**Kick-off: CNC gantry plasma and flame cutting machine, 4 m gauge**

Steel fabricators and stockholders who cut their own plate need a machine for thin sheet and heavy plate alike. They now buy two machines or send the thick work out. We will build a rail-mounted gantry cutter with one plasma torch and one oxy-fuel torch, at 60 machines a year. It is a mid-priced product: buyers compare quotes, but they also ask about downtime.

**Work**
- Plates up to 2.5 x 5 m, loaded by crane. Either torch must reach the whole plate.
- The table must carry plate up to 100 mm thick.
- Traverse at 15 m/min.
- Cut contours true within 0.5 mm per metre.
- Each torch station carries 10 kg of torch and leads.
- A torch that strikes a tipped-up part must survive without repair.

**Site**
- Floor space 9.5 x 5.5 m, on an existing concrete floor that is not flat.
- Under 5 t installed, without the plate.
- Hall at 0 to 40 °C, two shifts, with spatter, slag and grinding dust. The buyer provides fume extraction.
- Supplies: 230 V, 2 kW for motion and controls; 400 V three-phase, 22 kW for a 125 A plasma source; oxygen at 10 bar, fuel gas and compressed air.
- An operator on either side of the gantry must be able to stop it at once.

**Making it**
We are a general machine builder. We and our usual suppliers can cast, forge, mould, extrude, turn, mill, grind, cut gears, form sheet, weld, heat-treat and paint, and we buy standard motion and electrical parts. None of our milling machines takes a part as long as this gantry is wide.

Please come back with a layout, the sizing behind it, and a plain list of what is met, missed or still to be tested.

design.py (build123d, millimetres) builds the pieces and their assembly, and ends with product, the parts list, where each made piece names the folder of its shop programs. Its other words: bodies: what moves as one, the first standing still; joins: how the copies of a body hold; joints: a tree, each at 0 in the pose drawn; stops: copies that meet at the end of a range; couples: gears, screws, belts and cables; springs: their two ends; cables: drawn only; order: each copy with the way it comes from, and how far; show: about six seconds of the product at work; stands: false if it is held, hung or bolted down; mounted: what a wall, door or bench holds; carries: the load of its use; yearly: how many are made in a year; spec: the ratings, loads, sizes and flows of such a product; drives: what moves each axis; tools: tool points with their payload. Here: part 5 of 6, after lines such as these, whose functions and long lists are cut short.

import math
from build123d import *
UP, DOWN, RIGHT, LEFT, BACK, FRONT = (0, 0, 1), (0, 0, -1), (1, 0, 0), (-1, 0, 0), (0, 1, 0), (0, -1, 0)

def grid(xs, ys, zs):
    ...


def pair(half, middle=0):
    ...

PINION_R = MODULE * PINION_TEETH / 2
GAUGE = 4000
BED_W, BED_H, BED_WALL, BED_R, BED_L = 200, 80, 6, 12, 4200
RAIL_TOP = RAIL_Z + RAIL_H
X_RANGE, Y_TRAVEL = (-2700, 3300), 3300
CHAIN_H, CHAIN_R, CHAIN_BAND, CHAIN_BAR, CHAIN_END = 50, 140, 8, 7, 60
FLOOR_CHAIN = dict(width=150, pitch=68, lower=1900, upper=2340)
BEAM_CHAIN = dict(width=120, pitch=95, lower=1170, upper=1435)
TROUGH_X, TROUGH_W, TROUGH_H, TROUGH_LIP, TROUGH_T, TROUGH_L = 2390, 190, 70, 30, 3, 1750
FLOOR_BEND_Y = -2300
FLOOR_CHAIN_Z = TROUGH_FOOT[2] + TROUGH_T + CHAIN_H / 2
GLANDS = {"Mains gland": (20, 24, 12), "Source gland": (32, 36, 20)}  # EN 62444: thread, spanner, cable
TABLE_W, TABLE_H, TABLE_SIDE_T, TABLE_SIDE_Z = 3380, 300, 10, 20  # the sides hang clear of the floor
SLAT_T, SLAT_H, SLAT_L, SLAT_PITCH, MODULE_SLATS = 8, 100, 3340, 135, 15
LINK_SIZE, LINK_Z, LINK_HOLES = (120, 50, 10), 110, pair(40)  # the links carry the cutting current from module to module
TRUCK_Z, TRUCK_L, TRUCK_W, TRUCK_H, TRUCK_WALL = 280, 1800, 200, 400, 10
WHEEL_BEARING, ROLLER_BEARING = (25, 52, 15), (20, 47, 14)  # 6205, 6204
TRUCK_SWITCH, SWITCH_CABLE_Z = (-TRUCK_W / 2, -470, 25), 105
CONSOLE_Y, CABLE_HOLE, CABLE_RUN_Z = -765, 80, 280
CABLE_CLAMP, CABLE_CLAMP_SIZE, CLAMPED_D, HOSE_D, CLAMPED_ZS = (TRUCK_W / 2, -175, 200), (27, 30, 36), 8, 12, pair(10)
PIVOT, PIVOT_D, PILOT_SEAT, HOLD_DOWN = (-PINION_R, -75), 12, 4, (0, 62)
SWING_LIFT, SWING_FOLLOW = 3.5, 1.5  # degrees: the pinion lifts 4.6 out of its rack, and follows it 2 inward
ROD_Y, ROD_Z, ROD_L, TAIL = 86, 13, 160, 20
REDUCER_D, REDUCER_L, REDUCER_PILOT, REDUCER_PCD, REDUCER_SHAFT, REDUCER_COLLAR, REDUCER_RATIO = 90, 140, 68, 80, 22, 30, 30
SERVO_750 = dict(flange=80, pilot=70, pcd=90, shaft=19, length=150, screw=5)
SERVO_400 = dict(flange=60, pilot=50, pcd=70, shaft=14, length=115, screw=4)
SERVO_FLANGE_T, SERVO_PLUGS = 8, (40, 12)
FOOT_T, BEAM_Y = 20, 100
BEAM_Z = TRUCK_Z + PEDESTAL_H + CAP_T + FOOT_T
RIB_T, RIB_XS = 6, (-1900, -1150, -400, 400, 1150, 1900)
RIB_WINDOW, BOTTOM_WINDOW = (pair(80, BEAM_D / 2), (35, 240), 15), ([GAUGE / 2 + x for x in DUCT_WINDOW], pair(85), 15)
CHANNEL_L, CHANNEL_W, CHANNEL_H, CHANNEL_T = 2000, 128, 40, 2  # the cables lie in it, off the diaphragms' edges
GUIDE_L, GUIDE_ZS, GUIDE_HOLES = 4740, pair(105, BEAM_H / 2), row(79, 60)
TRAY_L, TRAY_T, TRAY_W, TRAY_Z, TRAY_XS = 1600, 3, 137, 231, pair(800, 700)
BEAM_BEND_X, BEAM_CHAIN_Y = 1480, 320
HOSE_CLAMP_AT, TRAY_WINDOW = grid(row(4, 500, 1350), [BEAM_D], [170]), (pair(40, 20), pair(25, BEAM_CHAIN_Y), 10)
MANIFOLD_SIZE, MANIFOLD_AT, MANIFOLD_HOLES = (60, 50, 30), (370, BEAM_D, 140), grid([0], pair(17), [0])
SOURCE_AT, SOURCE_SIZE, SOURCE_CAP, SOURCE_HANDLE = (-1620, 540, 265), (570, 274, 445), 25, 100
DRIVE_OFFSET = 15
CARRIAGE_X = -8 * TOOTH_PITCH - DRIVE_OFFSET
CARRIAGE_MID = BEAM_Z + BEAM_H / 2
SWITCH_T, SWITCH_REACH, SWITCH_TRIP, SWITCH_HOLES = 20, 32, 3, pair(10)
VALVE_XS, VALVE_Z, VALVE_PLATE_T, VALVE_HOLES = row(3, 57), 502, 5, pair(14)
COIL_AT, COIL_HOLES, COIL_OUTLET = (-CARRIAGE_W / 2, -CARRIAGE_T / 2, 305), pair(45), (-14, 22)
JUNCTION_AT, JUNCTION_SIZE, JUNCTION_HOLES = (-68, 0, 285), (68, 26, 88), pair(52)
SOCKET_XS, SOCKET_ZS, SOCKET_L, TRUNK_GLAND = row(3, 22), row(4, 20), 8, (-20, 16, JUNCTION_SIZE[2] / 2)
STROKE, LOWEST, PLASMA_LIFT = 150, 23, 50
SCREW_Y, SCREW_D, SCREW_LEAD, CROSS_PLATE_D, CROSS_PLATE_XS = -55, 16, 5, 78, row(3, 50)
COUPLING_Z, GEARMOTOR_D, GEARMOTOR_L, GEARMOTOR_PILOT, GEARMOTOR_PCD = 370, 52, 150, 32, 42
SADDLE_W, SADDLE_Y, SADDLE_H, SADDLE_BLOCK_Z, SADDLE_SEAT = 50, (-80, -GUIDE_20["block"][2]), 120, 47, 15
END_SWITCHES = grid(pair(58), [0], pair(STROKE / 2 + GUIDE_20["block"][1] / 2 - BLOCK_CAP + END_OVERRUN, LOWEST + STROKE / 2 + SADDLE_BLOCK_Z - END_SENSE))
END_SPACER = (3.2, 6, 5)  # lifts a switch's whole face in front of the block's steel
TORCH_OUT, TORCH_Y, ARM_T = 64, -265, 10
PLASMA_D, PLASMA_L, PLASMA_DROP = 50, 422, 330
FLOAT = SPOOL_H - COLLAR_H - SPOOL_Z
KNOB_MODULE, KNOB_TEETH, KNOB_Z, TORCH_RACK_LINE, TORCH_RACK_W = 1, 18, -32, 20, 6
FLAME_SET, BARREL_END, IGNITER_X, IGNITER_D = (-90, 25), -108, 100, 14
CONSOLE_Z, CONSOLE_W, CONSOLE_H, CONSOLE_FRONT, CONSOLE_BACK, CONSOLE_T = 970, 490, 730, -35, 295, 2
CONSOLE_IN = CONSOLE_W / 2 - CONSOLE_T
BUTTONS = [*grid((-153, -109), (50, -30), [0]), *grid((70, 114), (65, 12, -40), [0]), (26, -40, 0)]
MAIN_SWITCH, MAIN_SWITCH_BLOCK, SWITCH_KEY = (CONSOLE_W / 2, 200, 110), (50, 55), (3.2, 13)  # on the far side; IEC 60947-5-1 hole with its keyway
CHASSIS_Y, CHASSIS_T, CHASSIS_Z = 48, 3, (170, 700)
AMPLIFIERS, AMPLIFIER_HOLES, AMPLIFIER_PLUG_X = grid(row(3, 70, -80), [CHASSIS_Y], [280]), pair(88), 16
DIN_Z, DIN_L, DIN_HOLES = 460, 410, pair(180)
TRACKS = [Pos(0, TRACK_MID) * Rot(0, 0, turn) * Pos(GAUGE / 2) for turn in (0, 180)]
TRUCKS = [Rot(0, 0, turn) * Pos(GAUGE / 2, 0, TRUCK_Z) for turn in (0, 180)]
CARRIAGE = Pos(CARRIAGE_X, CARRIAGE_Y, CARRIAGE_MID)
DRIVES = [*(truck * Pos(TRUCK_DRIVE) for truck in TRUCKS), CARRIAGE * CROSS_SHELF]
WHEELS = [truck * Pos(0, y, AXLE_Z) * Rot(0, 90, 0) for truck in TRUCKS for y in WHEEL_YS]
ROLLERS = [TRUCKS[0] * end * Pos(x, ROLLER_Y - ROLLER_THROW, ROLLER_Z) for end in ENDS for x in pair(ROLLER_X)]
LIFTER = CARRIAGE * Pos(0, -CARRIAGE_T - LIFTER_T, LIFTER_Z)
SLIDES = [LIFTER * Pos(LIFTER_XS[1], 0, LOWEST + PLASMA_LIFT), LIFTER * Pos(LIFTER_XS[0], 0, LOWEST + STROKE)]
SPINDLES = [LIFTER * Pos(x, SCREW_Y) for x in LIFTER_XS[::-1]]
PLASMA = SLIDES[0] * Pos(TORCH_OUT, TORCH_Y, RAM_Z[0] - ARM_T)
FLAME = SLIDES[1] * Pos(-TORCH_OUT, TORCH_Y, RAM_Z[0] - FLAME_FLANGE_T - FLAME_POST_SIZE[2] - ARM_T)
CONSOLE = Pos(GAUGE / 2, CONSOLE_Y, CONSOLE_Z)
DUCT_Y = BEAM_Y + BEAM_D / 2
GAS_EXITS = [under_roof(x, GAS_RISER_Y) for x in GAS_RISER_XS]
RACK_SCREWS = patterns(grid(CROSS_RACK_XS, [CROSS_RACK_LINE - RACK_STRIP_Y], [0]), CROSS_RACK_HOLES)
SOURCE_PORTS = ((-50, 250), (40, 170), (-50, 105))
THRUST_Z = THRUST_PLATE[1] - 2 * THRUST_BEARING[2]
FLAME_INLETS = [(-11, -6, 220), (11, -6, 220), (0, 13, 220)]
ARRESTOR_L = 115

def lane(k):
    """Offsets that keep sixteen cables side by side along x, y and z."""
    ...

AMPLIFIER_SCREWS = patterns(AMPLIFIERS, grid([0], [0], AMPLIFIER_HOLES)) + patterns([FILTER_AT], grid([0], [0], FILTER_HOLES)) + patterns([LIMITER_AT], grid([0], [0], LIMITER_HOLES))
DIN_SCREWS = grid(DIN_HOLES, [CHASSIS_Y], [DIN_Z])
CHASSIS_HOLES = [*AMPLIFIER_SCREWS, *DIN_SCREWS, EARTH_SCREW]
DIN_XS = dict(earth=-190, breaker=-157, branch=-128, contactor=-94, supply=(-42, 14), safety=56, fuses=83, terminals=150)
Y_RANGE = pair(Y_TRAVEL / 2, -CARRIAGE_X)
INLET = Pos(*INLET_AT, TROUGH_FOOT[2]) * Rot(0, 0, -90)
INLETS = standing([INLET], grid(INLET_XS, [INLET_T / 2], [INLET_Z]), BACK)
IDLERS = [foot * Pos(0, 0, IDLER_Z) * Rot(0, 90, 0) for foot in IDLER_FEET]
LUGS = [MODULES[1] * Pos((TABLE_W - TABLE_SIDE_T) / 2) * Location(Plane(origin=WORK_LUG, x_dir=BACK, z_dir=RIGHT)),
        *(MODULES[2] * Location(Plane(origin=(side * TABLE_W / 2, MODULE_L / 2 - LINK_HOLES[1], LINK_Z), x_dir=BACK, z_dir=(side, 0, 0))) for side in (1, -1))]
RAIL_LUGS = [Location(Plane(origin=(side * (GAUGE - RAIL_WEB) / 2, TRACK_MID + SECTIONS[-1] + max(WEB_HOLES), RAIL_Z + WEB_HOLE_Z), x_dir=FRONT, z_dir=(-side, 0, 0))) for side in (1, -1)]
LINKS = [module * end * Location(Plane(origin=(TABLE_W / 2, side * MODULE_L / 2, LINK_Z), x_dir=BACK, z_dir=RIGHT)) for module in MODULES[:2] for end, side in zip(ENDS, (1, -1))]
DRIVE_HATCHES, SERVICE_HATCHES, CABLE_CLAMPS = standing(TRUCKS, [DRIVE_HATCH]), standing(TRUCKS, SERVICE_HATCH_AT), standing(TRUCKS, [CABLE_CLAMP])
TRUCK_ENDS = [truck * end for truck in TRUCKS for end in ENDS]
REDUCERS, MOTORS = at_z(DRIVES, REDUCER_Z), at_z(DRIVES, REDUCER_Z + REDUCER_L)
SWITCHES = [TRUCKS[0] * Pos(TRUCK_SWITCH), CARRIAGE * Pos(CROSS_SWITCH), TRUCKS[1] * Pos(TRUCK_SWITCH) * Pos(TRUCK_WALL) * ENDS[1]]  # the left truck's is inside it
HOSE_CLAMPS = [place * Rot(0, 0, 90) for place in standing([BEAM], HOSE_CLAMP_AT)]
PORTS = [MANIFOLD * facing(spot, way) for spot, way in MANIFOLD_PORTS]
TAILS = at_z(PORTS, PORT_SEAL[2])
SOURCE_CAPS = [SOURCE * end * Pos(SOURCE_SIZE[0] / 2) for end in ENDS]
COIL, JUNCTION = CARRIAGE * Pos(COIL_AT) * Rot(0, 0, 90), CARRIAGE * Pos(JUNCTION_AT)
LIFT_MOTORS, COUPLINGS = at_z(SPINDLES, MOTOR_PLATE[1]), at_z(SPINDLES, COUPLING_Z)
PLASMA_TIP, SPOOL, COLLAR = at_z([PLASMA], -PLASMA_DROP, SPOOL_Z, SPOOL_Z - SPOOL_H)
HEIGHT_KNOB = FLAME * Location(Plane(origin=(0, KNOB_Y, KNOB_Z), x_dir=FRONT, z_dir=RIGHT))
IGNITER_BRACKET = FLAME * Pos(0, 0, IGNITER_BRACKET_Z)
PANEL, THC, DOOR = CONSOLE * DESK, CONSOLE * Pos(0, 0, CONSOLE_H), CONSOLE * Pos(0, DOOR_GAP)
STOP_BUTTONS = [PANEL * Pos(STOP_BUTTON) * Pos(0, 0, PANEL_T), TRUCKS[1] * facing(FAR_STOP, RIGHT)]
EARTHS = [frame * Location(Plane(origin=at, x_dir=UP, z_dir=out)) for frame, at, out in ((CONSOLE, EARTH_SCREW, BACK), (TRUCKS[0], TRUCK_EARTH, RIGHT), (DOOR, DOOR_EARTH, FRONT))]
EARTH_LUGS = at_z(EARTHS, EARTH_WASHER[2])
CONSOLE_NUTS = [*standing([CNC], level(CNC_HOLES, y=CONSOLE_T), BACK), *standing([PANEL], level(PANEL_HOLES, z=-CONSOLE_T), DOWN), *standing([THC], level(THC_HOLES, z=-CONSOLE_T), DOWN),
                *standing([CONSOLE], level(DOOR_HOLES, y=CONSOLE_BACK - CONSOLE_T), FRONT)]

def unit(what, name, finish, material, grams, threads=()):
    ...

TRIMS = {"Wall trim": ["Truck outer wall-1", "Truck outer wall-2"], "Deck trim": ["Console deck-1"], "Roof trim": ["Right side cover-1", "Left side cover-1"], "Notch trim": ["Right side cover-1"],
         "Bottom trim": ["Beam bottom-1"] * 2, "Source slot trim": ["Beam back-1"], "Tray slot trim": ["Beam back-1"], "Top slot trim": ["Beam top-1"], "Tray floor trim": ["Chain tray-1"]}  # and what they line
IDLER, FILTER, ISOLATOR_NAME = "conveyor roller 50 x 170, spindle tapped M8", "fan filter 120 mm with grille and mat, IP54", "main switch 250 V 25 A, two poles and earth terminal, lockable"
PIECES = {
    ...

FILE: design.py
    **unit("earth terminal block, 12 ways, DIN rail clip", "Earth block", "#8fb428 plastic", "PA6 V0", 80),
    **unit("DC current limiter 24 V, trips at 1.2 A after the start", "Current limiter", "black plastic", "PA6 V0", 80),
    **unit("contactor 18 A, 24 V coil, DIN rail clip", "Contactor", "dark grey plastic", "PA6 V0", 480),
    **unit("safety relay 24 V, two channels, DIN rail clip", "Safety relay", "yellow plastic", "PA6 V0", 190),
    **unit("power supply 230 V to 24 V 10 A, DIN rail clip", "Power supply", "aluminium", "aluminium", 900),
    **unit("terminal block, 60 ways on three decks, with partitions, DIN rail clip", "Terminal strip", "grey plastic", "PA6 V0", 400),
    **unit("fan 24 V 3 W, 120 mm", "Fan", "black plastic", "PBT-GF30", 160), **unit(FILTER, "Filter grille", "black plastic", "ABS", 50), **unit(FILTER, "Filter mat", "white felt", "felt", 3),
    **unit("steel plate 16 mm, the work", "Work plate", "#c9a283 paint", "steel", 535000),
}
PIECES["Work plate"]["prop"] = True


# ---------------------------------------------------------------- bodies, joints and joins

def n(name, count=1, batch=0):
    """The names of count copies of a piece; batch steps on to the next count of them."""
    return [f"{name}-{batch * count + k + 1}" for k in range(count)]


def kit(batch, *items):
    """One batch of several pieces; an item is a name, or (name, count)."""
    return [copy for item in items for copy in n(*((item, 1) if isinstance(item, str) else item), batch)]


def spot(place, x=0, y=0, z=0):
    return [round(v, 3) for v in (place * Pos(x, y, z)).position]


def way(place, direction):
    return [round(v, 4) for v in (place * Pos(direction)).position - place.position]


def joined(kind, firsts, seconds):
    """Each of firsts to each of seconds."""
    return [[a, b, kind] for a in firsts for b in seconds]


def paired(kind, firsts, seconds):
    return [[a, b, kind] for a, b in zip(firsts, seconds, strict=True)]


DRIVE_NAMES, LIFT_NAMES, LIFT_AXES = ("right", "left", "cross"), ("plasma", "flame"), ("Z1", "Z2")
DRIVE_HOSTS, DRIVE_AXES = ("gantry", "gantry", "carriage"), ("X", "X", "Y")
DECKS = (["Deck-1", "Console deck-1"], ["Deck-2", "Deck-3"])
COVERS = ("Right side cover-1", "Left side cover-1")
MESHING_RACKS, RUNNING_RAILS = ("Track rack-2", "Track rack-7", "Cross rack-1"), ("Rail-2", "Rail-3", "Rail-6", "Rail-7")
DIN_DEVICES = kit(0, "Earth block", "Breaker", "Branch breaker", "Contactor", ("Power supply", 2), "Safety relay", "Fuse block", "Terminal strip")
CHASSIS_SCREWS = n("Chassis screw", len(AMPLIFIER_SCREWS + DIN_SCREWS))
CHASSIS_INSERTS = kit(0, ("Standoff", 6), ("Chassis nut", len(CHASSIS_HOLES)))
BEAM_SHELL = ["Beam front-1", "Beam back-1", "Beam top-1", "Beam bottom-1"]
PLASMA_PARTS = kit(0, "Plasma torch", "Electrode", "Swirl ring", "Plasma nozzle", "Retaining cap")
FLAME_PARTS = kit(0, "Flame torch", ("Flashback arrestor", 3), "Flame nozzle")


def motor(k, *parts):
    """Parts of the k-th drive's motor and reducer."""
    return kit(k % 2, *((f"{DRIVE_AXES[k]} {part}", 4 if part == "motor screw" else 1) for part in parts))


def lift_motor(k):
    return kit(0, f"{LIFT_AXES[k]} motor", f"{LIFT_AXES[k]} motor shaft")


def drive_base(k):
    return kit(k, "Pinion guard", "Guard end", ("Guard screw", 2), ("Shoulder screw", 2), "Spring lug", ("Lug screw", 2), "Spring rod", "Mesh spring", "Spring washer", "Spring nut")


def slide(k):
    return kit(k, "Lift block", "Saddle", ("Saddle screw", 4), "Ball nut", ("Ball nut screw", 4), "Ram", ("Ram screw", 4))


BODIES = {
    "track": [],
    "gantry": [*DECKS[0], *DECKS[1], *COVERS, *BEAM_SHELL, *DIN_DEVICES, *drive_base(0), *drive_base(1), *n("Chain screw", 2, 1), *n("Chain screw", 2, 2), *n("Chain nut", 2, 1), *CHASSIS_SCREWS,
               *kit(2, "Limit switch", ("Switch screw", 2)), *kit(0, *((trim, len(lined)) for trim, lined in TRIMS.items())), *kit(
        0, ("Truck inner wall", 2), ("Truck outer wall", 2), ("Hanger", 4), ("Drive shelf", 2), ("Roller plate", 4), ("Pedestal cap", 2), ("Jack lug", 2), ("Squaring screw", 4), ("Cover bracket", 4), "Chain shelf",
        ("Scraper holder", 4), ("Blade washer", 8), ("Blade screw", 8), ("Drive hatch", 2), ("Drive hatch nut", 8), ("Drive hatch screw", 8), ("Cable clamp", 2), ("Cable clamp screw", 2),
        ("Service hatch", 4), ("Service hatch nut", 16), ("Service hatch screw", 16), ("Hose grommet", 2), ("Hose clamp", 4), ("Hose clamp screw", 4), ("Cable channel", 2),
        ("Scraper", 4), ("Scraper screw", 8), ("Wheel bearing inner", 8), ("Bearing spacer", 4), ("Wheel spacer", 8), ("Axle", 4), ("Axle washer", 4), ("Axle nut", 4), ("Roller post", 4), ("Side roller inner", 4),
        ("Roller washer", 4), ("Roller screw", 4), ("Roller nut", 4), ("Cover end", 4), ("Duct", 2), ("Cover lip screw", 10), ("Cover screw", 4), "Limit switch", ("Switch screw", 2), ("Wall grommet", 2), "Floor chain moving run",
        "Beam chain fixed run", ("Beam end", 2), ("Diaphragm", len(RIB_XS)), ("Beam foot", 2), ("Foot bolt", 16), ("Foot dowel", 2), ("Beam buffer", 2), ("Guide strip", 2), ("Guide rail", 2),
        ("Guide screw", 2 * len(GUIDE_HOLES)), "Rack strip", ("Cross rack", 2), ("Cross rack screw", len(RACK_SCREWS)), ("Beam cam", 2), ("Hatch", 4), ("Hatch screw", 16), ("Heat shield", 2), ("Shield spacer", 8), ("Shield screw", 8),
        ("Chain tray", 2), ("Tray screw", 6), "Gas manifold", ("Port seal", 3), ("Hose tail", 3), ("Manifold screw", 2), ("Source bracket", 2), "Source shelf", "Plasma source", ("Source end cap", 2), ("Source screw", 4),
        "Console post", "Post flange", "Console floor", ("Flange screw", 4), "Console shell", "Console side", "Door frame", "Chassis plate", "Door", ("Door screw", 6), "Fan", ("Fan screw", 4), "CNC unit",
        "Switch side", "Switch handle", "Main switch", "Cable seal", "Door gasket", ("Filter grille", 2), ("Filter mat", 2), ("Outlet screw", 4), "Current limiter",
        "Screen tape", "CNC screen", "CNC keypad", ("CNC screw", 6), "Desk panel", ("Panel screw", 6), ("Push button", len(BUTTONS)), ("Button nut", len(BUTTONS)), ("Stop button", 2), ("Stop button ring", 2), "Height controller",
        "Height display", "Console grommet", ("Servo amplifier", 3), "Mains filter", "DIN rail", ("Standoff", 6), "Relay board", ("Board screw", 6),
        ("Earth lock washer", 3), ("Earth lug", 3), ("Earth screw", 3), "Earth nut", ("Fan nut", 8), ("Console nut", len(CONSOLE_NUTS)), ("Chassis nut", len(CHASSIS_HOLES)))],
    "carriage": [*drive_base(2), *kit(1, "Limit switch", ("Switch screw", 2)), *n("Chain screw", 2, 3), *kit(
        0, ("Guide block", 4), "Carriage plate", ("Block screw", 16), "Carriage shelf", ("Shelf screw", 4), "Chain arm", ("Chain arm screw", 2), "Beam chain moving run", "Valve plate", ("Valve plate screw", 2),
        ("Gas valve", 3), ("Valve coil", 3), ("Valve screw", 6), "Ignition coil", "Junction box", ("Box screw", 4), "Lifter back", ("Lifter screw", 4), "Foot plate", "Thrust plate", "Motor plate",
        ("Cross plate screw", 9), ("Lift rail", 2), ("Lift rail screw", 10), ("Thrust bearing outer", 4), ("Floating bearing outer", 2), "Bearing cap", ("Bearing cap screw", 6), "Z1 motor", "Z2 motor",
        ("Lift motor screw", 8), ("End switch spacer", 4), ("End switch", 4), ("End switch screw", 4), "Lifter hood", ("Hood screw", 6), "Lifter lid", ("Lid screw", 2), ("Lid grommet", 2))],
    "plasma slide": [*slide(0), *kit(0, "Plasma arm", ("Arm screw", 2))],
    "plasma head": [*PLASMA_PARTS, *kit(0, "Breakaway spool", "Spool collar", "Collar set screw", "Lock knob", ("Seat ball", 3), ("Magnet", 3), "Touch sensor", "Crash sensor", ("Sensor nut", 2))],
    "flame slide": [*slide(1), *kit(1, ("Arm screw", 2), "Lock knob"), *kit(0, "Flame flange", "Flame post", "Flame arm", "Flame holder", ("Holder screw", 2))],
    "flame torch": [*FLAME_PARTS, *kit(0, "Igniter bracket", "Igniter", ("Igniter set screw", 2))],
    "height knob": kit(0, "Height knob", "Knob clip"),
    **{f"wheel {k + 1}": kit(k, "Wheel", ("Wheel bearing outer", 2)) for k in range(4)},
    **{f"side roller {k + 1}": kit(k, "Side roller outer") for k in range(4)},
    **{f"chain idler {k + 1}": kit(k, "Chain idler") for k in range(2)},
    **{f"{name} swing": kit(k, "Swing plate", "Depth screw", "Depth nut", ("Reducer screw", 4)) + motor(k, "reducer case", "motor stator", "motor screw") for k, name in enumerate(DRIVE_NAMES)},
    **{f"{name} pinion": kit(k, "Reducer output", "Key", "Pinion", "Pinion set screw") for k, name in enumerate(DRIVE_NAMES)},
    **{f"{name} rotor": motor(k, "reducer input", "motor rotor") + n("Hub screw", 1, k) for k, name in enumerate(DRIVE_NAMES)},
    **{f"{name} screw": kit(k, "Ball screw", ("Thrust bearing inner", 2), "Floating bearing inner", "Screw collar", "Lock nut", "Coupling", ("Coupling set screw", 2)) + lift_motor(k)[1:] for k, name in enumerate(LIFT_NAMES)},
}


def hinge(name, on, place, axis=UP, **more):
    return {"name": name, "type": "hinge", "on": on, "moves": name, "at": spot(place), "axis": way(place, axis), **more}


FLOAT_RANGE = [0, round(FLOAT, 1)]
JOINTS = [
    {"name": "X", "type": "slide", "on": "track", "moves": "gantry", "at": [GAUGE / 2, 0, RAIL_TOP], "axis": BACK, "range": X_RANGE, "lifts_off": True},
    {"name": "Y", "type": "slide", "on": "gantry", "moves": "carriage", "at": spot(CARRIAGE, y=30), "axis": RIGHT, "range": [round(v, 1) for v in Y_RANGE]},
    {"name": "Z1", "type": "slide", "on": "carriage", "moves": "plasma slide", "at": spot(SLIDES[0], 0, -15, SADDLE_BLOCK_Z), "axis": UP, "range": [-PLASMA_LIFT, STROKE - PLASMA_LIFT]},
    {"name": "Z2", "type": "slide", "on": "carriage", "moves": "flame slide", "at": spot(SLIDES[1], 0, -15, SADDLE_BLOCK_Z), "axis": UP, "range": [-STROKE, 0]},
    {"name": "torch float", "type": "slide", "on": "plasma slide", "moves": "plasma head", "at": spot(PLASMA, z=ARM_T / 2), "axis": UP, "range": FLOAT_RANGE, "lifts_off": True, "holds_by": "load"},
    {"name": "flame set", "type": "slide", "on": "flame slide", "moves": "flame torch", "at": spot(FLAME, z=KNOB_Z), "axis": UP, "range": FLAME_SET, "holds_by": ["Lock knob-2", "Flame torch-1"]},
    hinge("height knob", "flame slide", HEIGHT_KNOB, holds_by=["Lock knob-2", "Flame torch-1"]),
    *(hinge(f"wheel {k + 1}", "gantry", place) for k, place in enumerate(WHEELS)),
    *(hinge(f"side roller {k + 1}", "gantry", place * Pos(0, 0, ROLLER_BEARING[2] / 2)) for k, place in enumerate(ROLLERS)),
    *(hinge(f"chain idler {k + 1}", "track", place) for k, place in enumerate(IDLERS)),
    *(hinge(f"{name} swing", host, place * Pos(*PIVOT, ROD_Z), DOWN, range=[0, SWING_LIFT]) for name, host, place in zip(DRIVE_NAMES, DRIVE_HOSTS, DRIVES)),
    *(hinge(f"{name} pinion", f"{name} swing", place) for name, place in zip(DRIVE_NAMES, REDUCERS)),
    *(hinge(f"{name} rotor", f"{name} swing", place) for name, place in zip(DRIVE_NAMES, MOTORS)),
    *(hinge(f"{name} screw", "carriage", place * Pos(0, 0, THRUST_Z)) for name, place in zip(LIFT_NAMES, SPINDLES)),
]

PINION_TURN = 180 / (math.pi * PINION_R)  # degrees a millimetre
COUPLES = [
    *({"follows": f"{name} pinion", "drive": DRIVE_AXES[k], "ratio": (1, -1, -1)[k] * PINION_TURN, "between": [f"Pinion-{k + 1}", MESHING_RACKS[k]]} for k, name in enumerate(DRIVE_NAMES)),
    *({"follows": f"{name} rotor", "drive": f"{name} pinion", "ratio": REDUCER_RATIO, "between": [*motor(k, "reducer input"), f"Reducer output-{k + 1}"], "unit": True} for k, name in enumerate(DRIVE_NAMES)),
    *({"follows": f"{name} screw", "drive": LIFT_AXES[k], "ratio": -360 / SCREW_LEAD, "between": kit(k, "Ball screw", "Ball nut"), "unit": True} for k, name in enumerate(LIFT_NAMES)),
    *({"follows": f"wheel {k + 1}", "drive": "X", "between": [f"Wheel-{k + 1}", RUNNING_RAILS[k]], "friction": True} for k in range(4)),
    *({"follows": f"side roller {k + 1}", "drive": "X", "between": [f"Side roller outer-{k + 1}", RUNNING_RAILS[1 - k // 2]], "friction": True} for k in range(4)),
    {"follows": "flame set", "drive": "height knob", "ratio": -math.pi * KNOB_MODULE * KNOB_TEETH / 360, "between": ["Flame torch-1", "Height knob-1"]},
]


def pad_joins(k):
    pads, beds = n("Rail pad", 11, k), n("Bed", 2, k)
    return joined("weld", pads[:6], beds[:1]) + joined("weld", pads[5:], beds[1:]) + [[lug, pads[1 + i // 2], "weld"] for i, lug in enumerate(n("Side lug", 18, k))]


def module_joins(k):
    bearers, combs = n("Bearer", 3, k), n("Comb", 5, k)
    return joined("weld", bearers, n("Table side", 2, k) + combs) + paired("weld", bearers * 3, n("Table foot", 9, k)) + joined("rests", n("Slat", MODULE_SLATS, k), combs[::4])


def truck_joins(k):
    walls, hangers = kit(k, "Truck inner wall", "Truck outer wall"), n("Hanger", 2, k)
    return [*joined("weld", walls, DECKS[k] + hangers + kit(k, ("Roller plate", 2), "Pedestal cap")), *joined("weld", hangers, n("Drive shelf", 1, k)), *joined("weld", walls[1:], n("Cover bracket", 2, k)),
            [*kit(k, "Jack lug", "Pedestal cap"), "weld"], *joined("weld", [COVERS[k]], kit(k, ("Cover end", 2), "Duct")), [*kit(k, "Foot dowel", "Pedestal cap"), "press"],  # m6 in H7
            *joined("press", kit(k, ("Drive hatch nut", 4), ("Service hatch nut", 8)), [COVERS[k]])]


# The welds are MAG fillets, stitched on the covers and the console; beam and trucks are machined after welding, and the track's cams are welded on when the rails are level.
# The beam's feet are shimmed level, the wheel spacers faced to suit the welded box, and screws without a lock nut set with thread locker; none of it is drawn
JOINS = [
    *pad_joins(0), *pad_joins(1), *paired("weld", n("Track cam", 2) + n("Left track cam", 2), ["Bed-1", "Bed-2", "Bed-4", "Bed-3"]),
    *(join for k in range(2) for join in joined("weld", n("Trough foot", 2, k), n("Trough", 1, k))), *joined("weld", ["Inlet plate-1"], n("Trough foot", 2, 3)),
    *(join for k in range(2) for join in joined("weld", n("Idler stand", 2, k), n("Trough foot", 1, 4 + k))),
    *(join for k in range(4) for join in joined("weld", n("Stop gusset", 2, k), n("End stop", 1, k))),
    *joined("press", n("Chain nut", 2), ["Trough-2"]), *joined("press", n("Chain nut", 2, 1), ["Chain tray-1"]), *paired("weld", n("Guard end", 3), n("Pinion guard", 3)),
    *module_joins(0), *module_joins(1), *module_joins(2), *joined("rests", ["Work plate-1"], n("Slat", 45)[20:38:17]),
    *truck_joins(0), *truck_joins(1), ["Chain shelf-1", "Truck outer wall-1", "weld"], *joined("weld", ["Console post-1"], ["Console deck-1", "Post flange-1"]),
    *(join for k in range(4) for join in joined("press", n("Wheel bearing outer", 2, k), n("Wheel", 1, k))),
    *([*motor(k, "motor rotor", "reducer input"), "clamp"] for k in range(3)),
    *joined("weld", BEAM_SHELL[:2], BEAM_SHELL[2:]), *joined("weld", n("Diaphragm", len(RIB_XS)) + n("Beam end", 2), ["Beam front-1", *BEAM_SHELL[2:]]),
    *joined("weld", n("Beam foot", 2), ["Beam bottom-1"]), *joined("weld", n("Guide strip", 2), ["Beam front-1"]), *joined("weld", ["Rack strip-1", *n("Beam cam", 2)], ["Beam top-1"]),
    *joined("weld", n("Source bracket", 2), ["Beam back-1", "Source shelf-1"]), *(join for k in range(2) for join in joined("weld", n("Cable channel", 1, k), n("Diaphragm", 3, k))),
    *paired("press", n("Floating bearing inner", 2), n("Ball screw", 2)),
    *joined("glue", n("Seat ball", 3) + n("Magnet", 3), ["Breakaway spool-1"]), *joined("weld", ["Flame post-1"], ["Flame flange-1", "Flame arm-1"]),
    *joined("weld", ["Console side-1", "Switch side-1"], ["Console floor-1", "Console shell-1", "Chassis plate-1", "Door frame-1"]), *joined("weld", ["Console shell-1"], ["Console floor-1", "Door frame-1"]),
    *joined("press", CHASSIS_INSERTS, ["Chassis plate-1"]), *joined("press", n("Console nut", 12), ["Console shell-1"]), *joined("press", n("Console nut", 6, 2), ["Door frame-1"]),
    *joined("snap", DIN_DEVICES, ["DIN rail-1"]), *(join for trim, lined in TRIMS.items() for join in paired("snap", n(trim, len(lined)), lined)),
    *joined("snap", n("Hose grommet", 2), [COVERS[0]]), ["Cable seal-1", "Console floor-1", "snap"], ["Door gasket-1", "Door frame-1", "glue"],
    *joined("snap", n("Lid grommet", 2), ["Lifter lid-1"]), ["Console grommet-1", "Console shell-1", "snap"], *paired("snap", n("Wall grommet", 2), n("Truck inner wall", 2)),
]


# ---------------------------------------------------------------- order of assembly

def put(names, source, travel, place=Pos()):
    return {"put": [names] if isinstance(names, str) else names, "from": way(place, source), "travel": travel}


def via(names, *moves, place=Pos()):
    return {"put": [names] if isinstance(names, str) else names, "path": [way(place, move) for move in moves]}


def group(name, first, *steps):
    return {"group": name, "steps": [{"put": [first] if isinstance(first, str) else first}, *steps]}


def each(names, source, travel, place=Pos()):
    return [put(name, source, travel, place) for name in names]


def track_steps(k):
    here, beds, side_screws = TRACKS[k], n("Bed", 2, k), n("Side screw", 18, k)
    return [*each(beds[k == 0:], UP, 400), put(n("Rail pad", 11, k), UP, 100), put(kit(k, ("Side lug", 18), ("Levelling plate", 9)), UP, 100), put(n("Levelling screw", 18, k), UP, 100),
            *each(n("Rail", 4, k), UP, 200), put(side_screws[::2], RIGHT, 150, here), put(side_screws[1::2], LEFT, 150, here), put(n("Rail clamp", 18, k), UP, 150), put(n("Clamp screw", 18, k), UP, 150),
            put(n("Track rack", 4, k), RIGHT, 150, here), put(n("Track rack screw", 20, k), LEFT, 150, here),
            via(n("Fishplate", 3, k), (-25, 0, 0), (0, 0, 150), place=here), put(n("Fishplate screw", 12, k), LEFT, 150, here)]


def idler_steps(k):
    return [put(n("Idler stand", 2, k), UP, 400), put(kit(k, "Idler spindle", "Chain idler"), UP, 100), *(put(screw, side, 40) for screw, side in zip(n("Idler screw", 2, k), (RIGHT, LEFT)))]


def module_steps(k):
    return [group(f"table module {k + 1}", n("Bearer", 1, 3 * k), put(n("Table side", 2, k)[0], LEFT, 100), *each(n("Bearer", 3, k)[1:], UP, 300), put(n("Table side", 2, k)[1], RIGHT, 100),
                  put(n("Table foot", 9, k), DOWN, 100), put(n("Levelling foot", 9, k), DOWN, 100), put(n("Comb", 5, k), UP, 200)), put(f"@table module {k + 1}", UP, 400), put(n("Slat", MODULE_SLATS, k), UP, 150)]


def wheel_steps(k):
    here, rings = TRUCKS[k // 2], lambda side: kit(2 * k + side, "Wheel bearing inner", "Wheel bearing outer")
    return [group(f"wheel set {k + 1}", n("Wheel", 1, k), put(rings(0), LEFT, 40, here), put(n("Bearing spacer", 1, k), RIGHT, 60, here), put(rings(1), RIGHT, 40, here)),
            put(f"@wheel set {k + 1}", DOWN, 350), put(n("Wheel spacer", 2, k), DOWN, 250), put(n("Axle", 1, k), LEFT, 260, here),
            put(n("Axle washer", 1, k), RIGHT, 250, here), put(n("Axle nut", 1, k), RIGHT, 250, here)]


def roller_steps(k):
    return [group(f"side roller set {k + 1}", n("Roller post", 1, k), put(kit(k, "Side roller inner", "Side roller outer"), DOWN, 30), put(n("Roller washer", 1, k), DOWN, 20), put(n("Roller screw", 1, k), DOWN, 30)),
            put(f"@side roller set {k + 1}", DOWN, 150), via(n("Roller nut", 1, k), (0, 0, 30), (600, 0, 0))]


def guard_steps(k):
    name = f"{DRIVE_NAMES[k]} guard"
    return [group(name, n("Pinion guard", 1, k), put(n("Guard end", 1, k), UP, 40)), put(f"@{name}", DOWN, 50), put(n("Guard screw", 2, k), DOWN, 50)]


def scraper_steps(k):
    here = TRUCK_ENDS[k]
    return [put(n("Scraper holder", 1, k), DOWN, 100), put(n("Scraper screw", 2, k), DOWN, 100), *(put(kit(k, part), BACK, 40, here) for part in ("Scraper", ("Blade washer", 2), ("Blade screw", 2)))]


def earth_steps(k, travel):
    return each(kit(k, "Earth lock washer", "Earth lug") + (n("Earth screw", 1, k) if k < 2 else ["Earth nut-1"]), UP, travel, EARTHS[k])


def drive_steps(k):
    here, name = DRIVES[k], f"{DRIVE_NAMES[k]} drive"
    out = lambda names, rise: via(names, (0, 0, rise), (150, 0, 0), (0, 0, 700), place=here)
    return [group(name, motor(k, "reducer case", "reducer input") + n("Reducer output", 1, k), put(n("Key", 1, k), RIGHT, 60, here), put(n("Swing plate", 1, k), DOWN, 80), put(n("Reducer screw", 4, k), DOWN, 80),
                  put(n("Pinion", 1, k), DOWN, 70), put(n("Pinion set screw", 1, k), BACK, 150, here), put(motor(k, "motor stator", "motor rotor"), UP, 60), put(motor(k, "motor screw"), UP, 180),
                  put(n("Hub screw", 1, k), BACK, 150, here), put(n("Depth nut", 1, k), RIGHT, 60, here), put(n("Depth screw", 1, k), RIGHT, 80, here)),
            out(n("Spring lug", 1, k), 5), out(n("Lug screw", 2, k), 40), out(f"@{name}", 45), out(n("Shoulder screw", 2, k), 45),
            *(put(n(part, 1, k), RIGHT, 400, here) for part in ("Spring rod", "Mesh spring", "Spring washer", "Spring nut"))]


def truck_steps(k):
    here = TRUCKS[k]
    steps = [put(n("Hanger", 2, k), RIGHT, 250, here), put(DECKS[k], RIGHT, 250, here), put(n("Roller plate", 2, k), DOWN, 150), put(n("Truck outer wall", 1, k), RIGHT, 100, here),
             put(n("Drive shelf", 1, k), DOWN, 50), put(n("Pedestal cap", 1, k), UP, 50), put(n("Jack lug", 1, k), UP, 50), put(n("Cover bracket", 2, k), RIGHT, 100, here)]
    if k == 0:
        steps += [put("Chain shelf-1", RIGHT, 250), put("Console post-1", UP, 200), put("Post flange-1", UP, 50), via("Deck trim-1", (0, 0, -30), (0, 100, 0), (0, 0, -500))]
    steps += [*wheel_steps(2 * k), *wheel_steps(2 * k + 1), *scraper_steps(2 * k), *scraper_steps(2 * k + 1), *guard_steps(k), put(n("Wall grommet", 1, k), LEFT, 30, here),
              *each(kit(k, "Cable clamp", "Cable clamp screw", "Wall trim"), RIGHT, 250, here)]
    if k == 0:
        steps += [*(step for roller in range(4) for step in roller_steps(roller)), put("Limit switch-1", LEFT, 50), put(n("Switch screw", 2), LEFT, 50), *earth_steps(1, 250)]
    else:
        steps += [put("Limit switch-3", DOWN, 200), via(n("Switch screw", 2, 2), (40, 0, 0), (0, 0, -200), place=here)]
    return [group(f"{DRIVE_NAMES[k]} truck", n("Truck inner wall", 1, k), *steps), put(f"@{DRIVE_NAMES[k]} truck", UP, 500), *drive_steps(k)]

def cover_steps(k):
    steps = [put(kit(k, ("Drive hatch nut", 4), ("Service hatch nut", 8)), LEFT, 220, TRUCKS[k]), put(n("Cover end", 2, k), DOWN, 400), put(n("Duct", 1, k), UP, 100), put(n("Roof trim", 1, k), DOWN, 400)]
    if k == 0:
        steps += [put(["Notch trim-1", *n("Hose grommet", 2)], DOWN, 400)]
    else:
        steps += [put("Stop button-2", LEFT, 80), put("Stop button ring-2", RIGHT, 220)]
    return [group(f"{DRIVE_NAMES[k]} cover", COVERS[k], *steps), put(f"@{DRIVE_NAMES[k]} cover", RIGHT, 600, TRUCKS[k]), put(kit(k, ("Cover lip screw", 5), ("Cover screw", 2)), RIGHT, 450, TRUCKS[k]),
            put(kit(k, "Drive hatch", ("Service hatch", 2)), RIGHT, 250, TRUCKS[k]), put(kit(k, ("Drive hatch screw", 4), ("Service hatch screw", 8)), RIGHT, 250, TRUCKS[k])]


def spindle_steps(k):
    return [group(f"{LIFT_NAMES[k]} spindle", kit(k, "Ball screw", "Ball nut"), put(n("Saddle", 1, k), DOWN, 330), put(n("Ball nut screw", 4, k), UP, 260)),
            put(f"@{LIFT_NAMES[k]} spindle", FRONT, 100), put(n("Saddle screw", 4, k), FRONT, 100)]


def rings(name, *numbers):
    return [f"{name} {ring}-{k}" for k in numbers for ring in ("inner", "outer")]


BEAM_STEPS = group(
    "beam", "Beam front-1", put("Beam bottom-1", BACK, 300), put(n("Diaphragm", len(RIB_XS)), BACK, 300), put("Cable channel-1", LEFT, 2400), put("Cable channel-2", RIGHT, 2400),
    put(n("Beam end", 2), BACK, 300), put("Beam top-1", UP, 50), put("Beam back-1", BACK, 50), put(n("Beam foot", 2), DOWN, 50),
    put(n("Guide strip", 2), FRONT, 150), put(["Rack strip-1", *n("Beam cam", 2)], UP, 50), put(n("Source bracket", 2), BACK, 150), put("Source shelf-1", UP, 100),
    put(n("Guide rail", 2), FRONT, 150), put(n("Guide screw", 2 * len(GUIDE_HOLES)), FRONT, 150), put(n("Cross rack", 2), UP, 50), put(n("Cross rack screw", len(RACK_SCREWS)), UP, 50),
    put(["Guide block-1", "Guide block-2"], LEFT, 2400), put(["Guide block-3", "Guide block-4"], RIGHT, 2500), put("Beam buffer-1", LEFT, 30), put("Beam buffer-2", RIGHT, 30),
    put(["Source slot trim-1", "Tray slot trim-1"], BACK, 500), put("Top slot trim-1", UP, 50), put(n("Bottom trim", 2), DOWN, 50), put(n("Hose clamp", 4), BACK, 500), put(n("Hose clamp screw", 4), BACK, 500),
    group("manifold", "Gas manifold-1", *(step for k, port in enumerate(PORTS) for step in each(kit(k, "Port seal", "Hose tail"), UP, 20, port))), put("@manifold", BACK, 500), put(n("Manifold screw", 2), BACK, 500),
    put(n("Shield spacer", 8), DOWN, 50), put(n("Heat shield", 2), DOWN, 50), put(n("Shield screw", 8), DOWN, 50), put(n("Hatch", 4), BACK, 500), put(n("Hatch screw", 16), BACK, 500))

LIFTER_STEPS = group(
    "lifter", "Lifter back-1", put(n("Lift rail", 2), FRONT, 50), put(n("Lift rail screw", 10), FRONT, 50), put(n("Lift block", 2), DOWN, 280),
    put(n("End switch spacer", 4), FRONT, 50), put(n("End switch", 4), FRONT, 50), put(n("End switch screw", 4), FRONT, 50), *spindle_steps(0), *spindle_steps(1), put("Thrust plate-1", UP, 300),
    put(rings("Thrust bearing", 1, 3), UP, 280), put(rings("Thrust bearing", 2, 4), UP, 280), put("Bearing cap-1", UP, 260), put(n("Bearing cap screw", 6), UP, 280),
    put(n("Screw collar", 2), UP, 260), put(n("Lock nut", 2), UP, 260), put(rings("Floating bearing", 1, 2), DOWN, 30), put("Foot plate-1", DOWN, 30), put(n("Coupling", 2), UP, 240),
    group("lift motors", "Motor plate-1", put(lift_motor(0) + lift_motor(1), UP, 50), put(n("Lift motor screw", 8), DOWN, 50)), put("@lift motors", UP, 220),
    put(n("Cross plate screw", 9), BACK, 30), put(n("Coupling set screw", 4), FRONT, 50))

PANEL_UP = way(PANEL, UP)
CONSOLE_STEPS = group(
    "console", "Console side-1", put("Console floor-1", RIGHT, 50),
    group("shell", "Console shell-1", put(n("Console nut", 6), BACK, 20), put(n("Console nut", 10)[6:], DOWN, 20, PANEL), put(n("Console nut", 2, 5), DOWN, 20)), put("@shell", RIGHT, 50),
    group("chassis", "Chassis plate-1", put(CHASSIS_INSERTS, FRONT, 20)), put("@chassis", BACK, 300), put("Switch side-1", RIGHT, 50),
    group("door frame", "Door frame-1", put(n("Console nut", 6, 2), FRONT, 20)), put("@door frame", BACK, 50), put("Door gasket-1", BACK, 50), put("Cable seal-1", DOWN, 30),
    put("Switch handle-1", RIGHT, 30), via("Main switch-1", (-60, 0, 0), (0, 200, 0)),
    put([*n("Servo amplifier", 3), "Mains filter-1", "Current limiter-1", "Relay board-1", "DIN rail-1"], BACK, 300), put(CHASSIS_SCREWS + n("Board screw", 6), BACK, 300),
    *earth_steps(0, 300), put(DIN_DEVICES, BACK, 300), put(kit(0, "CNC unit", "Screen tape", "CNC screen", "CNC keypad"), FRONT, 360), put(n("CNC screw", 6), FRONT, 300),
    group("desk", "Desk panel-1", put([*n("Push button", len(BUTTONS)), "Stop button-1"], PANEL_UP, 60), put([*n("Button nut", len(BUTTONS)), "Stop button ring-1"], DOWN, 60, PANEL)),
    via("@desk", (0, -60, 80), (0, -300, 0)), put(n("Panel screw", 4), PANEL_UP, 30), put(kit(0, "Height controller", "Height display"), UP, 30), put([*n("Panel screw", 2, 2), "Console grommet-1"], UP, 100),
    group("door", "Door-1", put("Fan-1", FRONT, 30), put(kit(0, ("Filter grille", 2), ("Filter mat", 2)), BACK, 30), put([*n("Fan screw", 4), *n("Outlet screw", 4), "Earth screw-3"], BACK, 50),
          put(n("Fan nut", 8), FRONT, 40), *earth_steps(2, 40)),
    put("@door", BACK, 50), put(n("Door screw", 6), BACK, 30))

ORDER = [
    {"put": ["Bed-1"]}, *track_steps(0), *track_steps(1), put(n("Track cam", 2) + n("Left track cam", 2), UP, 300), put(n("End stop", 4), UP, 300), put(n("Stop gusset", 8), UP, 300), put(n("End stop screw", 8), UP, 300),
    put(["Track buffer-1", "Track buffer-4"], BACK, 30), put(["Track buffer-2", "Track buffer-3"], FRONT, 30),
    put(n("Trough foot", 8), UP, 400), group("inlet trough", "Trough-2", put(n("Chain nut", 2), DOWN, 20)), *each(["Trough-1", "@inlet trough"], UP, 400), *idler_steps(0), *idler_steps(1),
    put("Inlet plate-1", UP, 400), *each(kit(0, *GLANDS), BACK, 80, INLET), put(n("Inlet fitting", 3), BACK, 80, INLET), put(n("Inlet nut", 3), FRONT, 40, INLET),
    *module_steps(0), *module_steps(1), *module_steps(2),
    *(step for k, place in enumerate(LUGS) for step in each(kit(k, "Work lug", "Work lug washer", "Work lug screw"), UP, 40, place)),
    *(step for k, place in enumerate(RAIL_LUGS) for step in each(kit(k, "Rail lug", "Rail lug screw"), UP, 60, place)),
    *(put(kit(k, part), UP, 40, place) for k, place in enumerate(LINKS) for part in ("Table link", ("Link screw", 2))), *truck_steps(0), *truck_steps(1),
    BEAM_STEPS, put("@beam", UP, 300), put(n("Foot dowel", 2), UP, 60), put(n("Squaring screw", 4), BACK, 60), put(n("Foot bolt", 16), UP, 60),
    put("Carriage plate-1", FRONT, 100), put(n("Block screw", 16), FRONT, 50), group("cross shelf", "Carriage shelf-1", *guard_steps(2)), put("@cross shelf", UP, 200), put(n("Shelf screw", 4), FRONT, 50),
    group("valves", "Valve plate-1", put(kit(0, ("Gas valve", 3), ("Valve coil", 3)), FRONT, 40), put(n("Valve screw", 6), BACK, 30)), put("@valves", UP, 100), put(n("Valve plate screw", 2), BACK, 30),
    put("Junction box-1", BACK, 50), put(n("Box screw", 2, 1), BACK, 30), *drive_steps(2),
    put(["Ignition coil-1", "Limit switch-2"], LEFT, 50), put(n("Box screw", 2) + n("Switch screw", 2, 1), LEFT, 50), put("Chain arm-1", UP, 30), put(n("Chain arm screw", 2), UP, 40),
    LIFTER_STEPS, put("@lifter", FRONT, 100), put(n("Lifter screw", 4), FRONT, 120), put(n("Ram", 2), FRONT, 50), put(n("Ram screw", 8), FRONT, 50),
    put("Lifter hood-1", FRONT, 150), put(n("Hood screw", 3), RIGHT, 60), put(n("Hood screw", 3, 1), LEFT, 30),
    group("lid", "Lifter lid-1", put(n("Lid grommet", 2), UP, 20)), put("@lid", UP, 30), put(n("Lid screw", 2), UP, 30),
    put("Plasma arm-1", DOWN, 40), put(n("Arm screw", 2), DOWN, 40),
    *(group(sensor.lower(), f"{sensor}-1", put(n("Sensor nut", 1, k), DOWN, 30)) for k, sensor in enumerate(("Touch sensor", "Crash sensor"))),
    group("spool", "Breakaway spool-1", put(n("Seat ball", 3) + n("Magnet", 3), DOWN, 110), *each(["@touch sensor", "@crash sensor"], UP, 30)),
    via("@spool", (0, 0, 110), (0, -200, 0)), put("Spool collar-1", DOWN, 50), put("Collar set screw-1", LEFT, 40), via(PLASMA_PARTS, (0, 0, 480), (0, -200, 0)), put("Lock knob-1", RIGHT, 40),
    group("flame head", "Flame arm-1", *each(["Flame post-1", "Flame flange-1"], UP, 30), put("Flame holder-1", DOWN, 30), put(n("Holder screw", 2), UP, 30), put(FLAME_PARTS, UP, 270),
          put("Height knob-1", LEFT, 80), put("Knob clip-1", BACK, 40), put("Lock knob-2", FRONT, 40), put("Igniter bracket-1", DOWN, 170), put("Igniter-1", DOWN, 110), put(n("Igniter set screw", 2), FRONT, 30)),
    put("@flame head", FRONT, 250), put(n("Arm screw", 2, 1), DOWN, 150),
    group("first tray", "Chain tray-1", put([*n("Chain nut", 2, 1), "Tray floor trim-1"], DOWN, 50)), *each(["@first tray", "Chain tray-2"], BACK, 200), put(n("Tray screw", 6), BACK, 200),
    via(kit(0, "Beam chain fixed run", "Beam chain moving run"), (0, 0, 40), (0, 300, 0)), put(n("Chain screw", 4, 1), UP, 60),
    put(kit(0, "Plasma source", ("Source end cap", 2)), UP, 100), put(n("Source screw", 4), DOWN, 40),
    CONSOLE_STEPS, put("@console", UP, 100), put(n("Flange screw", 4), DOWN, 40), *cover_steps(0), *cover_steps(1),
    via(kit(0, "Floor chain fixed run", "Floor chain moving run"), (0, 0, 80), (400, 0, 0)), put(n("Chain screw", 4), UP, 60), via("Work plate-1", (0, 0, 10), (0, 4000, 0)),
]


# ---------------------------------------------------------------- cables and hoses

def lead(d, finish, *route):
    """A cable along straight runs with rounded corners. The route lists a body's name, then its corners (x, y, z) or (x, y, z, radius)."""
    corners = []
    for item in route:
        if isinstance(item, str):
            body = item
        else:
            corners.append((body, Vector(item[:3]), item[3] if len(item) > 3 else 4.2 * d))
    runs = [b[1] - a[1] for a, b in zip(corners, corners[1:])]
    through = [(corners[0][0], corners[0][1], runs[0].normalized())]
    for k, ((body, corner, radius), before, after) in enumerate(zip(corners[1:], runs, runs[1:])):
        a, b = before.normalized(), after.normalized()
        half = math.acos(max(min(a.dot(b), 1), -1)) / 2
        reach = min(radius * math.tan(half), before.length * (0.495 if k else 0.9), after.length * (0.495 if k < len(runs) - 2 else 0.9))
        if half < 0.01:
            through.append((body, corner, a))
        else:
            through += [(body, corner - a * reach, a), (body, corner + (b - a).normalized() * reach * math.tan(half / 2), (a + b).normalized()), (body, corner + b * reach, b)]
    through.append((corners[-1][0], corners[-1][1], runs[-1].normalized()))
    return {"d": d, "finish": finish, "through": [[body, [round(v, 1) for v in point], [round(v, 3) for v in heading]] for body, point, heading in through]}


RISER_X, HOSE_RISER_X, COVER_RUN_Z = GAUGE / 2 + 180, GAUGE / 2 + 245, TRUCK_Z + CABLE_RUN_Z
SIGNAL_Y, SIGNAL_Z, SERVICE_Z = DUCT_Y + 42, BEAM_Z + RIB_WINDOW[1][0] + CHANNEL_T + 17, BEAM_Z + RIB_WINDOW[1][0] + CHANNEL_T + 10
TRAY_RUN_Z = BEAM_Z + TRAY_Z + CHAIN_H / 2
TOP_RUN_Z, CHAIN_MID_Y = TRAY_RUN_Z + 2 * CHAIN_R, BEAM_Y + BEAM_CHAIN_Y
SHEATH, MOTOR_SHEATH, AIR, OXYGEN, FUEL, PALE, EARTH_WIRE = "black rubber", "#d9701e plastic", "#e6d98a plastic", "#2f6fc0 plastic", "#b8322a plastic", "#b9d9f2 plastic", "#8fb428 plastic"


def floor_chain(k):
    """From the table's lug (lane 0), through a gland or from a union, and on through the floor chain into the right side cover."""
    x, y, low, top = TROUGH_X + (k - 2.5) * 21.5, DUCT_Y + (k - 2.5) * 21, FLOOR_CHAIN_Z, FLOOR_CHAIN_Z + 2 * CHAIN_R
    if k:
        start = [spot(INLETS[k - 1], z=28 if k <= len(GLANDS) else -24)]
    else:
        start = [spot(LUGS[0], 48, 0, 8), (TABLE_W / 2 + 8, -110, LINK_Z), *grid(pair(130, GAUGE / 2), [-110], [BED_H + 8])]
    return ["track", *start, (x, start[-1][1], low), (x, FLOOR_BEND_Y + FLOOR_CHAIN["lower"] - 200, low),
            "gantry", (x, FLOOR_BEND_Y - CHAIN_R, low, CHAIN_R), (x, FLOOR_BEND_Y - CHAIN_R, top, CHAIN_R), (x, y, top), (HOSE_RISER_X, y, top)]


def service(k, *onward):
    """On up the duct and along the beam; onward gives x and what follows."""
    y = DUCT_Y + (k - 2.5) * 21
    return [*floor_chain(k), (HOSE_RISER_X, y, SERVICE_Z), (onward[0], y, SERVICE_Z), *onward[1:]]


def gas_line(k):
    """On through the cover's roof and along the beam's back in its clamps: oxygen below, fuel above."""
    chain, grommet_at, (_, y, z) = floor_chain(4 + k), TRUCKS[0] * GAS_EXITS[k], spot(HOSE_CLAMPS[0], CABLE_CLAMP_SIZE[0] / 2, 0, CLAMPED_ZS[k])
    return [*chain, (*chain[-1][:2], 420), spot(grommet_at, z=-70), spot(grommet_at, z=60), (spot(grommet_at, z=60)[0], y, z), (HOSE_CLAMP_AT[0][0] - 40, y, z)]


def post(k, x, y, z):
    """From a plug in the console down the post into the right side cover."""
    (a, b, c), (px, py, pz) = lane(k), spot(CONSOLE, x, y, z)
    return ["gantry", (px, py, pz), (px, py, CONSOLE_Z + 85 + c), (GAUGE / 2 + a, CONSOLE_Y + b, CONSOLE_Z + 85 + c), (GAUGE / 2 + a, CONSOLE_Y + b, COVER_RUN_Z + c), (RISER_X + a, CONSOLE_Y + b, COVER_RUN_Z + c)]


def signal(k, plug, x):
    """On up the duct and along the beam's channel to x."""
    a, b, c = lane(k)
    return [*post(k, *plug), (RISER_X + a, SIGNAL_Y + b / 2, COVER_RUN_Z + c), (RISER_X + a, SIGNAL_Y + b / 2, SIGNAL_Z + c / 2), (x, SIGNAL_Y + b / 2, SIGNAL_Z + c / 2)]


def to_left_truck(k, plug, x, z):
    """On down the left duct to z."""
    route = signal(k, plug, x)
    return [*route, (*route[-1][:2], z)]


def beam_chain(across, layer, x):
    """Through the beam chain, to x on the carriage."""
    y = CHAIN_MID_Y + across
    return [(BEAM_BEND_X - BEAM_CHAIN["lower"] + 100, y, TRAY_RUN_Z + layer), "carriage", (BEAM_BEND_X + CHAIN_R - layer, y, TRAY_RUN_Z + layer, CHAIN_R), (BEAM_BEND_X + CHAIN_R - layer, y, TOP_RUN_Z - layer, CHAIN_R),
            (CARRIAGE_X + x, y, TOP_RUN_Z - layer)]


def outlet(x, across, layer=0):
    """Out of the beam's back into the tray."""
    return [(x, SIGNAL_Y, TRAY_RUN_Z + layer), (x, CHAIN_MID_Y + across, TRAY_RUN_Z + layer)]


def to_carriage(k, plug, slot, x):
    across, layer, out = -44 + 9 * (slot // 2), (-6, 6)[slot % 2], 90 + 16 * slot
    return [*signal(k, plug, out + 110), *outlet(out, across, layer), *beam_chain(across, layer, x)]


def car(x, y, z, *radius):
    return (*spot(CARRIAGE, x, y, z), *radius)


def con(x, y, z):
    return spot(CONSOLE, x, y, z)


def motor_plug(k, plug, out=0):
    servo = SERVO_400 if k == 2 else SERVO_750
    return spot(MOTORS[k], servo["flange"] / 2 + 15 + out, 0, servo["length"] - SERVO_PLUGS[plug])


def clamped(k, plug):
    """Through a truck's cable clamp and, in a loose bow, to its motor."""
    here = lambda x, y: spot(CABLE_CLAMPS[k], CABLE_CLAMP_SIZE[0] / 2 + x, y, CLAMPED_ZS[plug])
    return [here(55, -170), here(0, -90), here(0, 50), here(100, 110), motor_plug(k, plug, 80), f"{DRIVE_NAMES[k]} swing", motor_plug(k, plug)]


def earth_lug(k, out=32):
    return [spot(EARTH_LUGS[k], 13 + out, 0, 2.5), spot(EARTH_LUGS[k], 13, 0, 2.5)]


def amplifier_plug(k, plug):
    return (AMPLIFIERS[k][0] + AMPLIFIER_PLUG_X, CHASSIS_Y + 100 + 30 * plug, AMPLIFIERS[k][2] - 92)


def terminal(k):
    return (DIN_XS["terminals"] + 45 - 11 * k, CHASSIS_Y + 57, DIN_Z - 22)


def din(device, y, z, beside=0):
    """A point in front of a device on the DIN rail, z above the rail's middle; a supply is given by its number."""
    return con((DIN_XS[device] if isinstance(device, str) else DIN_XS["supply"][device]) + beside, y, DIN_Z + z)


def socket(column, k, out):
    """From a socket of the junction box, straight back by out."""
    return ["carriage", *(spot(JUNCTION, SOCKET_XS[column], JUNCTION_SIZE[1] + SOCKET_L + y, SOCKET_ZS[k]) for y in (0, out))]


def socket_up(column, k, out, z):
    """And on up to z on the carriage."""
    route = socket(column, k, out)
    return [*route, (*route[-1][:2], CARRIAGE_MID + z)]


def source_port(cap, k, out=0):
    return spot(SOURCE_CAPS[cap], SOURCE_CAP + 30 + out, *SOURCE_PORTS[k])


def gas_hose(k, start):
    """Up through the tray's floor and through the beam chain to the k-th valve."""
    across, x, turn = -12 + 13 * k, VALVE_XS[k], TRAY_XS[0]
    y, z = CHAIN_MID_Y + across, BEAM_Z + MANIFOLD_AT[2]
    return [*start, (turn + 200, y, z), (turn, y, z), (turn, y, TRAY_RUN_Z), *beam_chain(across, 0, x), car(x, 270, TOP_RUN_Z - CARRIAGE_MID + 30), car(x, 200, VALVE_Z), car(x, 22, VALVE_Z)]


def torch_bow(shift, x, y):
    """From the carriage to the flame torch's top, with the slack that lifter and hand setting take up together."""
    x, y, z = spot(FLAME, x, y, FLAME_INLETS[0][2] + ARRESTOR_L)
    return [car(-50 + shift, -290 + shift, 400, 150), car(105 + shift, -430, 190, 220),
            "flame torch", (x + 170 + shift, y - 70, z + 45 + shift, 70), (x, y, z + 70 + shift), (x, y, z)]


def torch_hose(k):
    return ["carriage", car(VALVE_XS[k], -56, VALVE_Z), car(VALVE_XS[k], -130, VALVE_Z), *torch_bow(13 * (k - 1), *FLAME_INLETS[k][:2])]


def ignition_lead():
    """Tied along the hoses' bow and down the torch, so that its slack can't hang into the flame."""
    return ["carriage", spot(COIL, *COIL_OUTLET, -51), spot(COIL, *COIL_OUTLET, -90), car(-110, -120, 215), *torch_bow(-26, 35, 25),
            spot(IGNITER_BRACKET, IGNITER_X, 45, 130), spot(IGNITER_BRACKET, IGNITER_X, 45, 75), spot(IGNITER_BRACKET, IGNITER_X, 7, 75)]


def end_switch_lead(k):
    x, _, z = END_SWITCHES[k]
    here, side, y = lambda *p: spot(LIFTER, *p), 1 if x > 0 else -1, -86 - 6 * (k % 2)
    return [*socket_up(2, k, 30 - 4 * k, 410), car(-48, -20, 420), here(side * 31, SCREW_Y - 5, 635),
            here(side * 31, SCREW_Y - 5, 578), here(side * 45, y, 574), here(side * 59, y, 520), here(side * 59, y, z + 45), *(here(side * 59, -END_SPACER[2] - 4, z + up) for up in (45, 18))]


SWITCH_BACK = CONSOLE_IN - MAIN_SWITCH_BLOCK[1]

# Rails: 230 V 16 A from the mains gland through main switch, C16 breaker and filter, all in 1.5 mm2 or more: through the contactor to the three amplifiers (15 A peak each),
# and through the C6 branch breaker, in 0.75 mm2, to both supplies. 400 V 40 A, fused and switched at the wall, through the source gland to the plasma source and its own switch.
# 24 V 10 A from supply 1 to the fuses: 1 A for fan, safety relay, contactor coil and sensors; 2 A for the CNC; 5 A, through the safety relay, for the relay board.
# Isolated 24 V 10 A from supply 2, through its 4 A fuse, safety relay and terminals, to the height controller. The terminal strip carries no mains; the arc voltage has a partition.
# X right, X left and Y motors and encoders: amplifiers 1 to 3, a motor and an encoder cable each. Z1 motor, brake and encoder: height controller, whose current limit stops it at 600 N.
# Z2 motor: relays K7 and K8, through the current limiter, which stops it at 600 N; its brake: K6; its encoder: CNC. Valves, igniter: relays K1 to K4, through the junction box.
# Plasma start: K5, with the arc voltage in the source's cable. Work lead: from the source through the floor chain to the lug on the table.
# Desk buttons: a two-core lead each, ten to the CNC and the last to the safety relay, which it resets.
# Earth: from the main switch to the earth block, and on to lugs on the chassis plate, the right truck and the door; motors, amplifiers, supplies and source by a core of their own cables.
# Both rails are bonded to the table, which the hall's earth joins at the work lug.
# Y limit and lifter end switches: junction box to CNC inputs. Touch and crash sensor: junction box to the height controller, which takes either for the plate
# while it lowers the torch, and otherwise for a crash, on which it stops the CNC. Right and left X limit: a CNC input each, on which it homes each side and so squares the gantry.
# Both stop buttons: safety relay, which drops the amplifiers' safe-torque-off inputs, and the contactor, valves and arc; the amplifiers then brake their motors by shorting them.
# Each line is a whole cable or hose; cores, plugs, ties and hose ferrules are left out
CABLES = [
    lead(12, SHEATH, *floor_chain(1), (HOSE_RISER_X + 20, DUCT_Y - 32, COVER_RUN_Z), (HOSE_RISER_X + 20, CONSOLE_Y, COVER_RUN_Z), (GAUGE / 2, CONSOLE_Y, COVER_RUN_Z), con(0, 0, 95), con(110, 188, 95), con(SWITCH_BACK, 188, 95)),
    lead(9, SHEATH, "gantry", con(SWITCH_BACK, 212, 120), con(-215, 212, 120), con(-215, 85, 385), din("breaker", 85, -75), din("breaker", 85, -41)),
    lead(4, EARTH_WIRE, "gantry", con(SWITCH_BACK, 215, 100), con(-228, 215, 100), con(-228, 75, 402), din("earth", 75, -58), din("earth", 75, -28)),
    lead(HOSE_D, OXYGEN, *gas_line(0), spot(TAILS[0], z=70), spot(TAILS[0], z=26)),
    lead(HOSE_D, FUEL, *gas_hose(0, [*gas_line(1), spot(HOSE_CLAMPS[0], CABLE_CLAMP_SIZE[0] / 2, 300, CLAMPED_ZS[1])])),
    *(lead(HOSE_D, OXYGEN, *gas_hose(k, ["gantry", spot(TAILS[k], z=26), spot(TAILS[k], z=85)])) for k in (1, 2)),
    lead(12, AIR, *service(3, -2330, (-2330, 295, 1130), (-2330, 300, 1330, 250), (-2170, 565, 1520, 250), spot(SOURCE_CAPS[1], SOURCE_CAP + 20, 75, 380))),
    lead(14, SHEATH, *service(0, -700, (-820, DUCT_Y + 10, TRAY_RUN_Z), (-820, 430, TRAY_RUN_Z), (-1080, 680, 1310, 150), source_port(0, 1))),
    lead(20, SHEATH, *service(2, -2295, (-2295, 290, 1090), (-2295, 290, 1310), source_port(1, 2, 170), source_port(1, 2))),
    lead(20, "#4a4642 plastic", "gantry", source_port(0, 0), (*source_port(0, 0, 220), 200), (-860, CHAIN_MID_Y + 39, TRAY_RUN_Z + 4), (-600, CHAIN_MID_Y + 39, TRAY_RUN_Z), *beam_chain(39, 0, 80), car(85, -60, 400), (*spot(PLASMA_TIP)[:2], TOP_RUN_Z + 9, 150),
         "plasma slide", spot(PLASMA_TIP, z=PLASMA_L)),
    *(lead(CLAMPED_D, (MOTOR_SHEATH, SHEATH)[p], *post(p, *amplifier_plug(0, p)), (RISER_X + lane(p)[0], -480, COVER_RUN_Z + lane(p)[2]), *clamped(0, p)) for p in (0, 1)),
    *(lead(CLAMPED_D, (MOTOR_SHEATH, SHEATH)[p], *to_left_truck(2 + p, amplifier_plug(1, p), -RISER_X - 40 - 12 * p, COVER_RUN_Z + 15), *clamped(1, p)) for p in (0, 1)),
    *(lead(8 - p, (MOTOR_SHEATH, SHEATH)[p], *to_carriage(4 + p, amplifier_plug(2, p), p, DRIVE_OFFSET), motor_plug(2, p, 60), "cross swing", motor_plug(2, p)) for p in (0, 1)),
    *(lead(7, SHEATH, *to_carriage(6 + k, terminal(k), 2 + k, x), car(x, 20, 440), spot(SPINDLES[k], 0, 3, 655), spot(LIFT_MOTORS[k], 0, 3, GEARMOTOR_L)) for k, x in enumerate((62, -45))),
    lead(8, SHEATH, *to_carriage(8, terminal(2), 4, JUNCTION_AT[0] + TRUNK_GLAND[0]), *(spot(JUNCTION * Pos(TRUNK_GLAND), z=z) for z in (80, SOCKET_L))),
    lead(8, "grey plastic", *signal(9, terminal(3), -760), (-865, DUCT_Y + 10, TRAY_RUN_Z), (-865, 420, TRAY_RUN_Z), (-1110, 590, 1245, 120), source_port(0, 2)),
    lead(6, SHEATH, *to_left_truck(10, terminal(4), -RISER_X, COVER_RUN_Z + 10), spot(STOP_BUTTONS[1], z=-110), spot(STOP_BUTTONS[1], z=-45)),
    lead(5, SHEATH, *post(11, *terminal(5))[:-2], (GAUGE / 2 + 24, CONSOLE_Y + 8, 600), (GAUGE / 2 - 50, TRUCK_SWITCH[1], 600), (GAUGE / 2 - 50, *spot(SWITCHES[0], z=SWITCH_CABLE_Z)[1:]), spot(SWITCHES[0], -SWITCH_T / 2 - 4, 0, SWITCH_CABLE_Z), spot(SWITCHES[0], -SWITCH_T / 2, 0, 66)),
    lead(5, SHEATH, *to_left_truck(13, terminal(6), 20 - RISER_X, COVER_RUN_Z + 30), spot(TRUCKS[1], 160, CONSOLE_Y, CABLE_RUN_Z), spot(TRUCKS[1], -60, CONSOLE_Y, CABLE_RUN_Z),
         spot(SWITCHES[2], -SWITCH_T / 2, 0, 200), spot(SWITCHES[2], -SWITCH_T / 2, 0, 66)),
    *(lead(11, PALE, *torch_hose(k)) for k in range(3)),
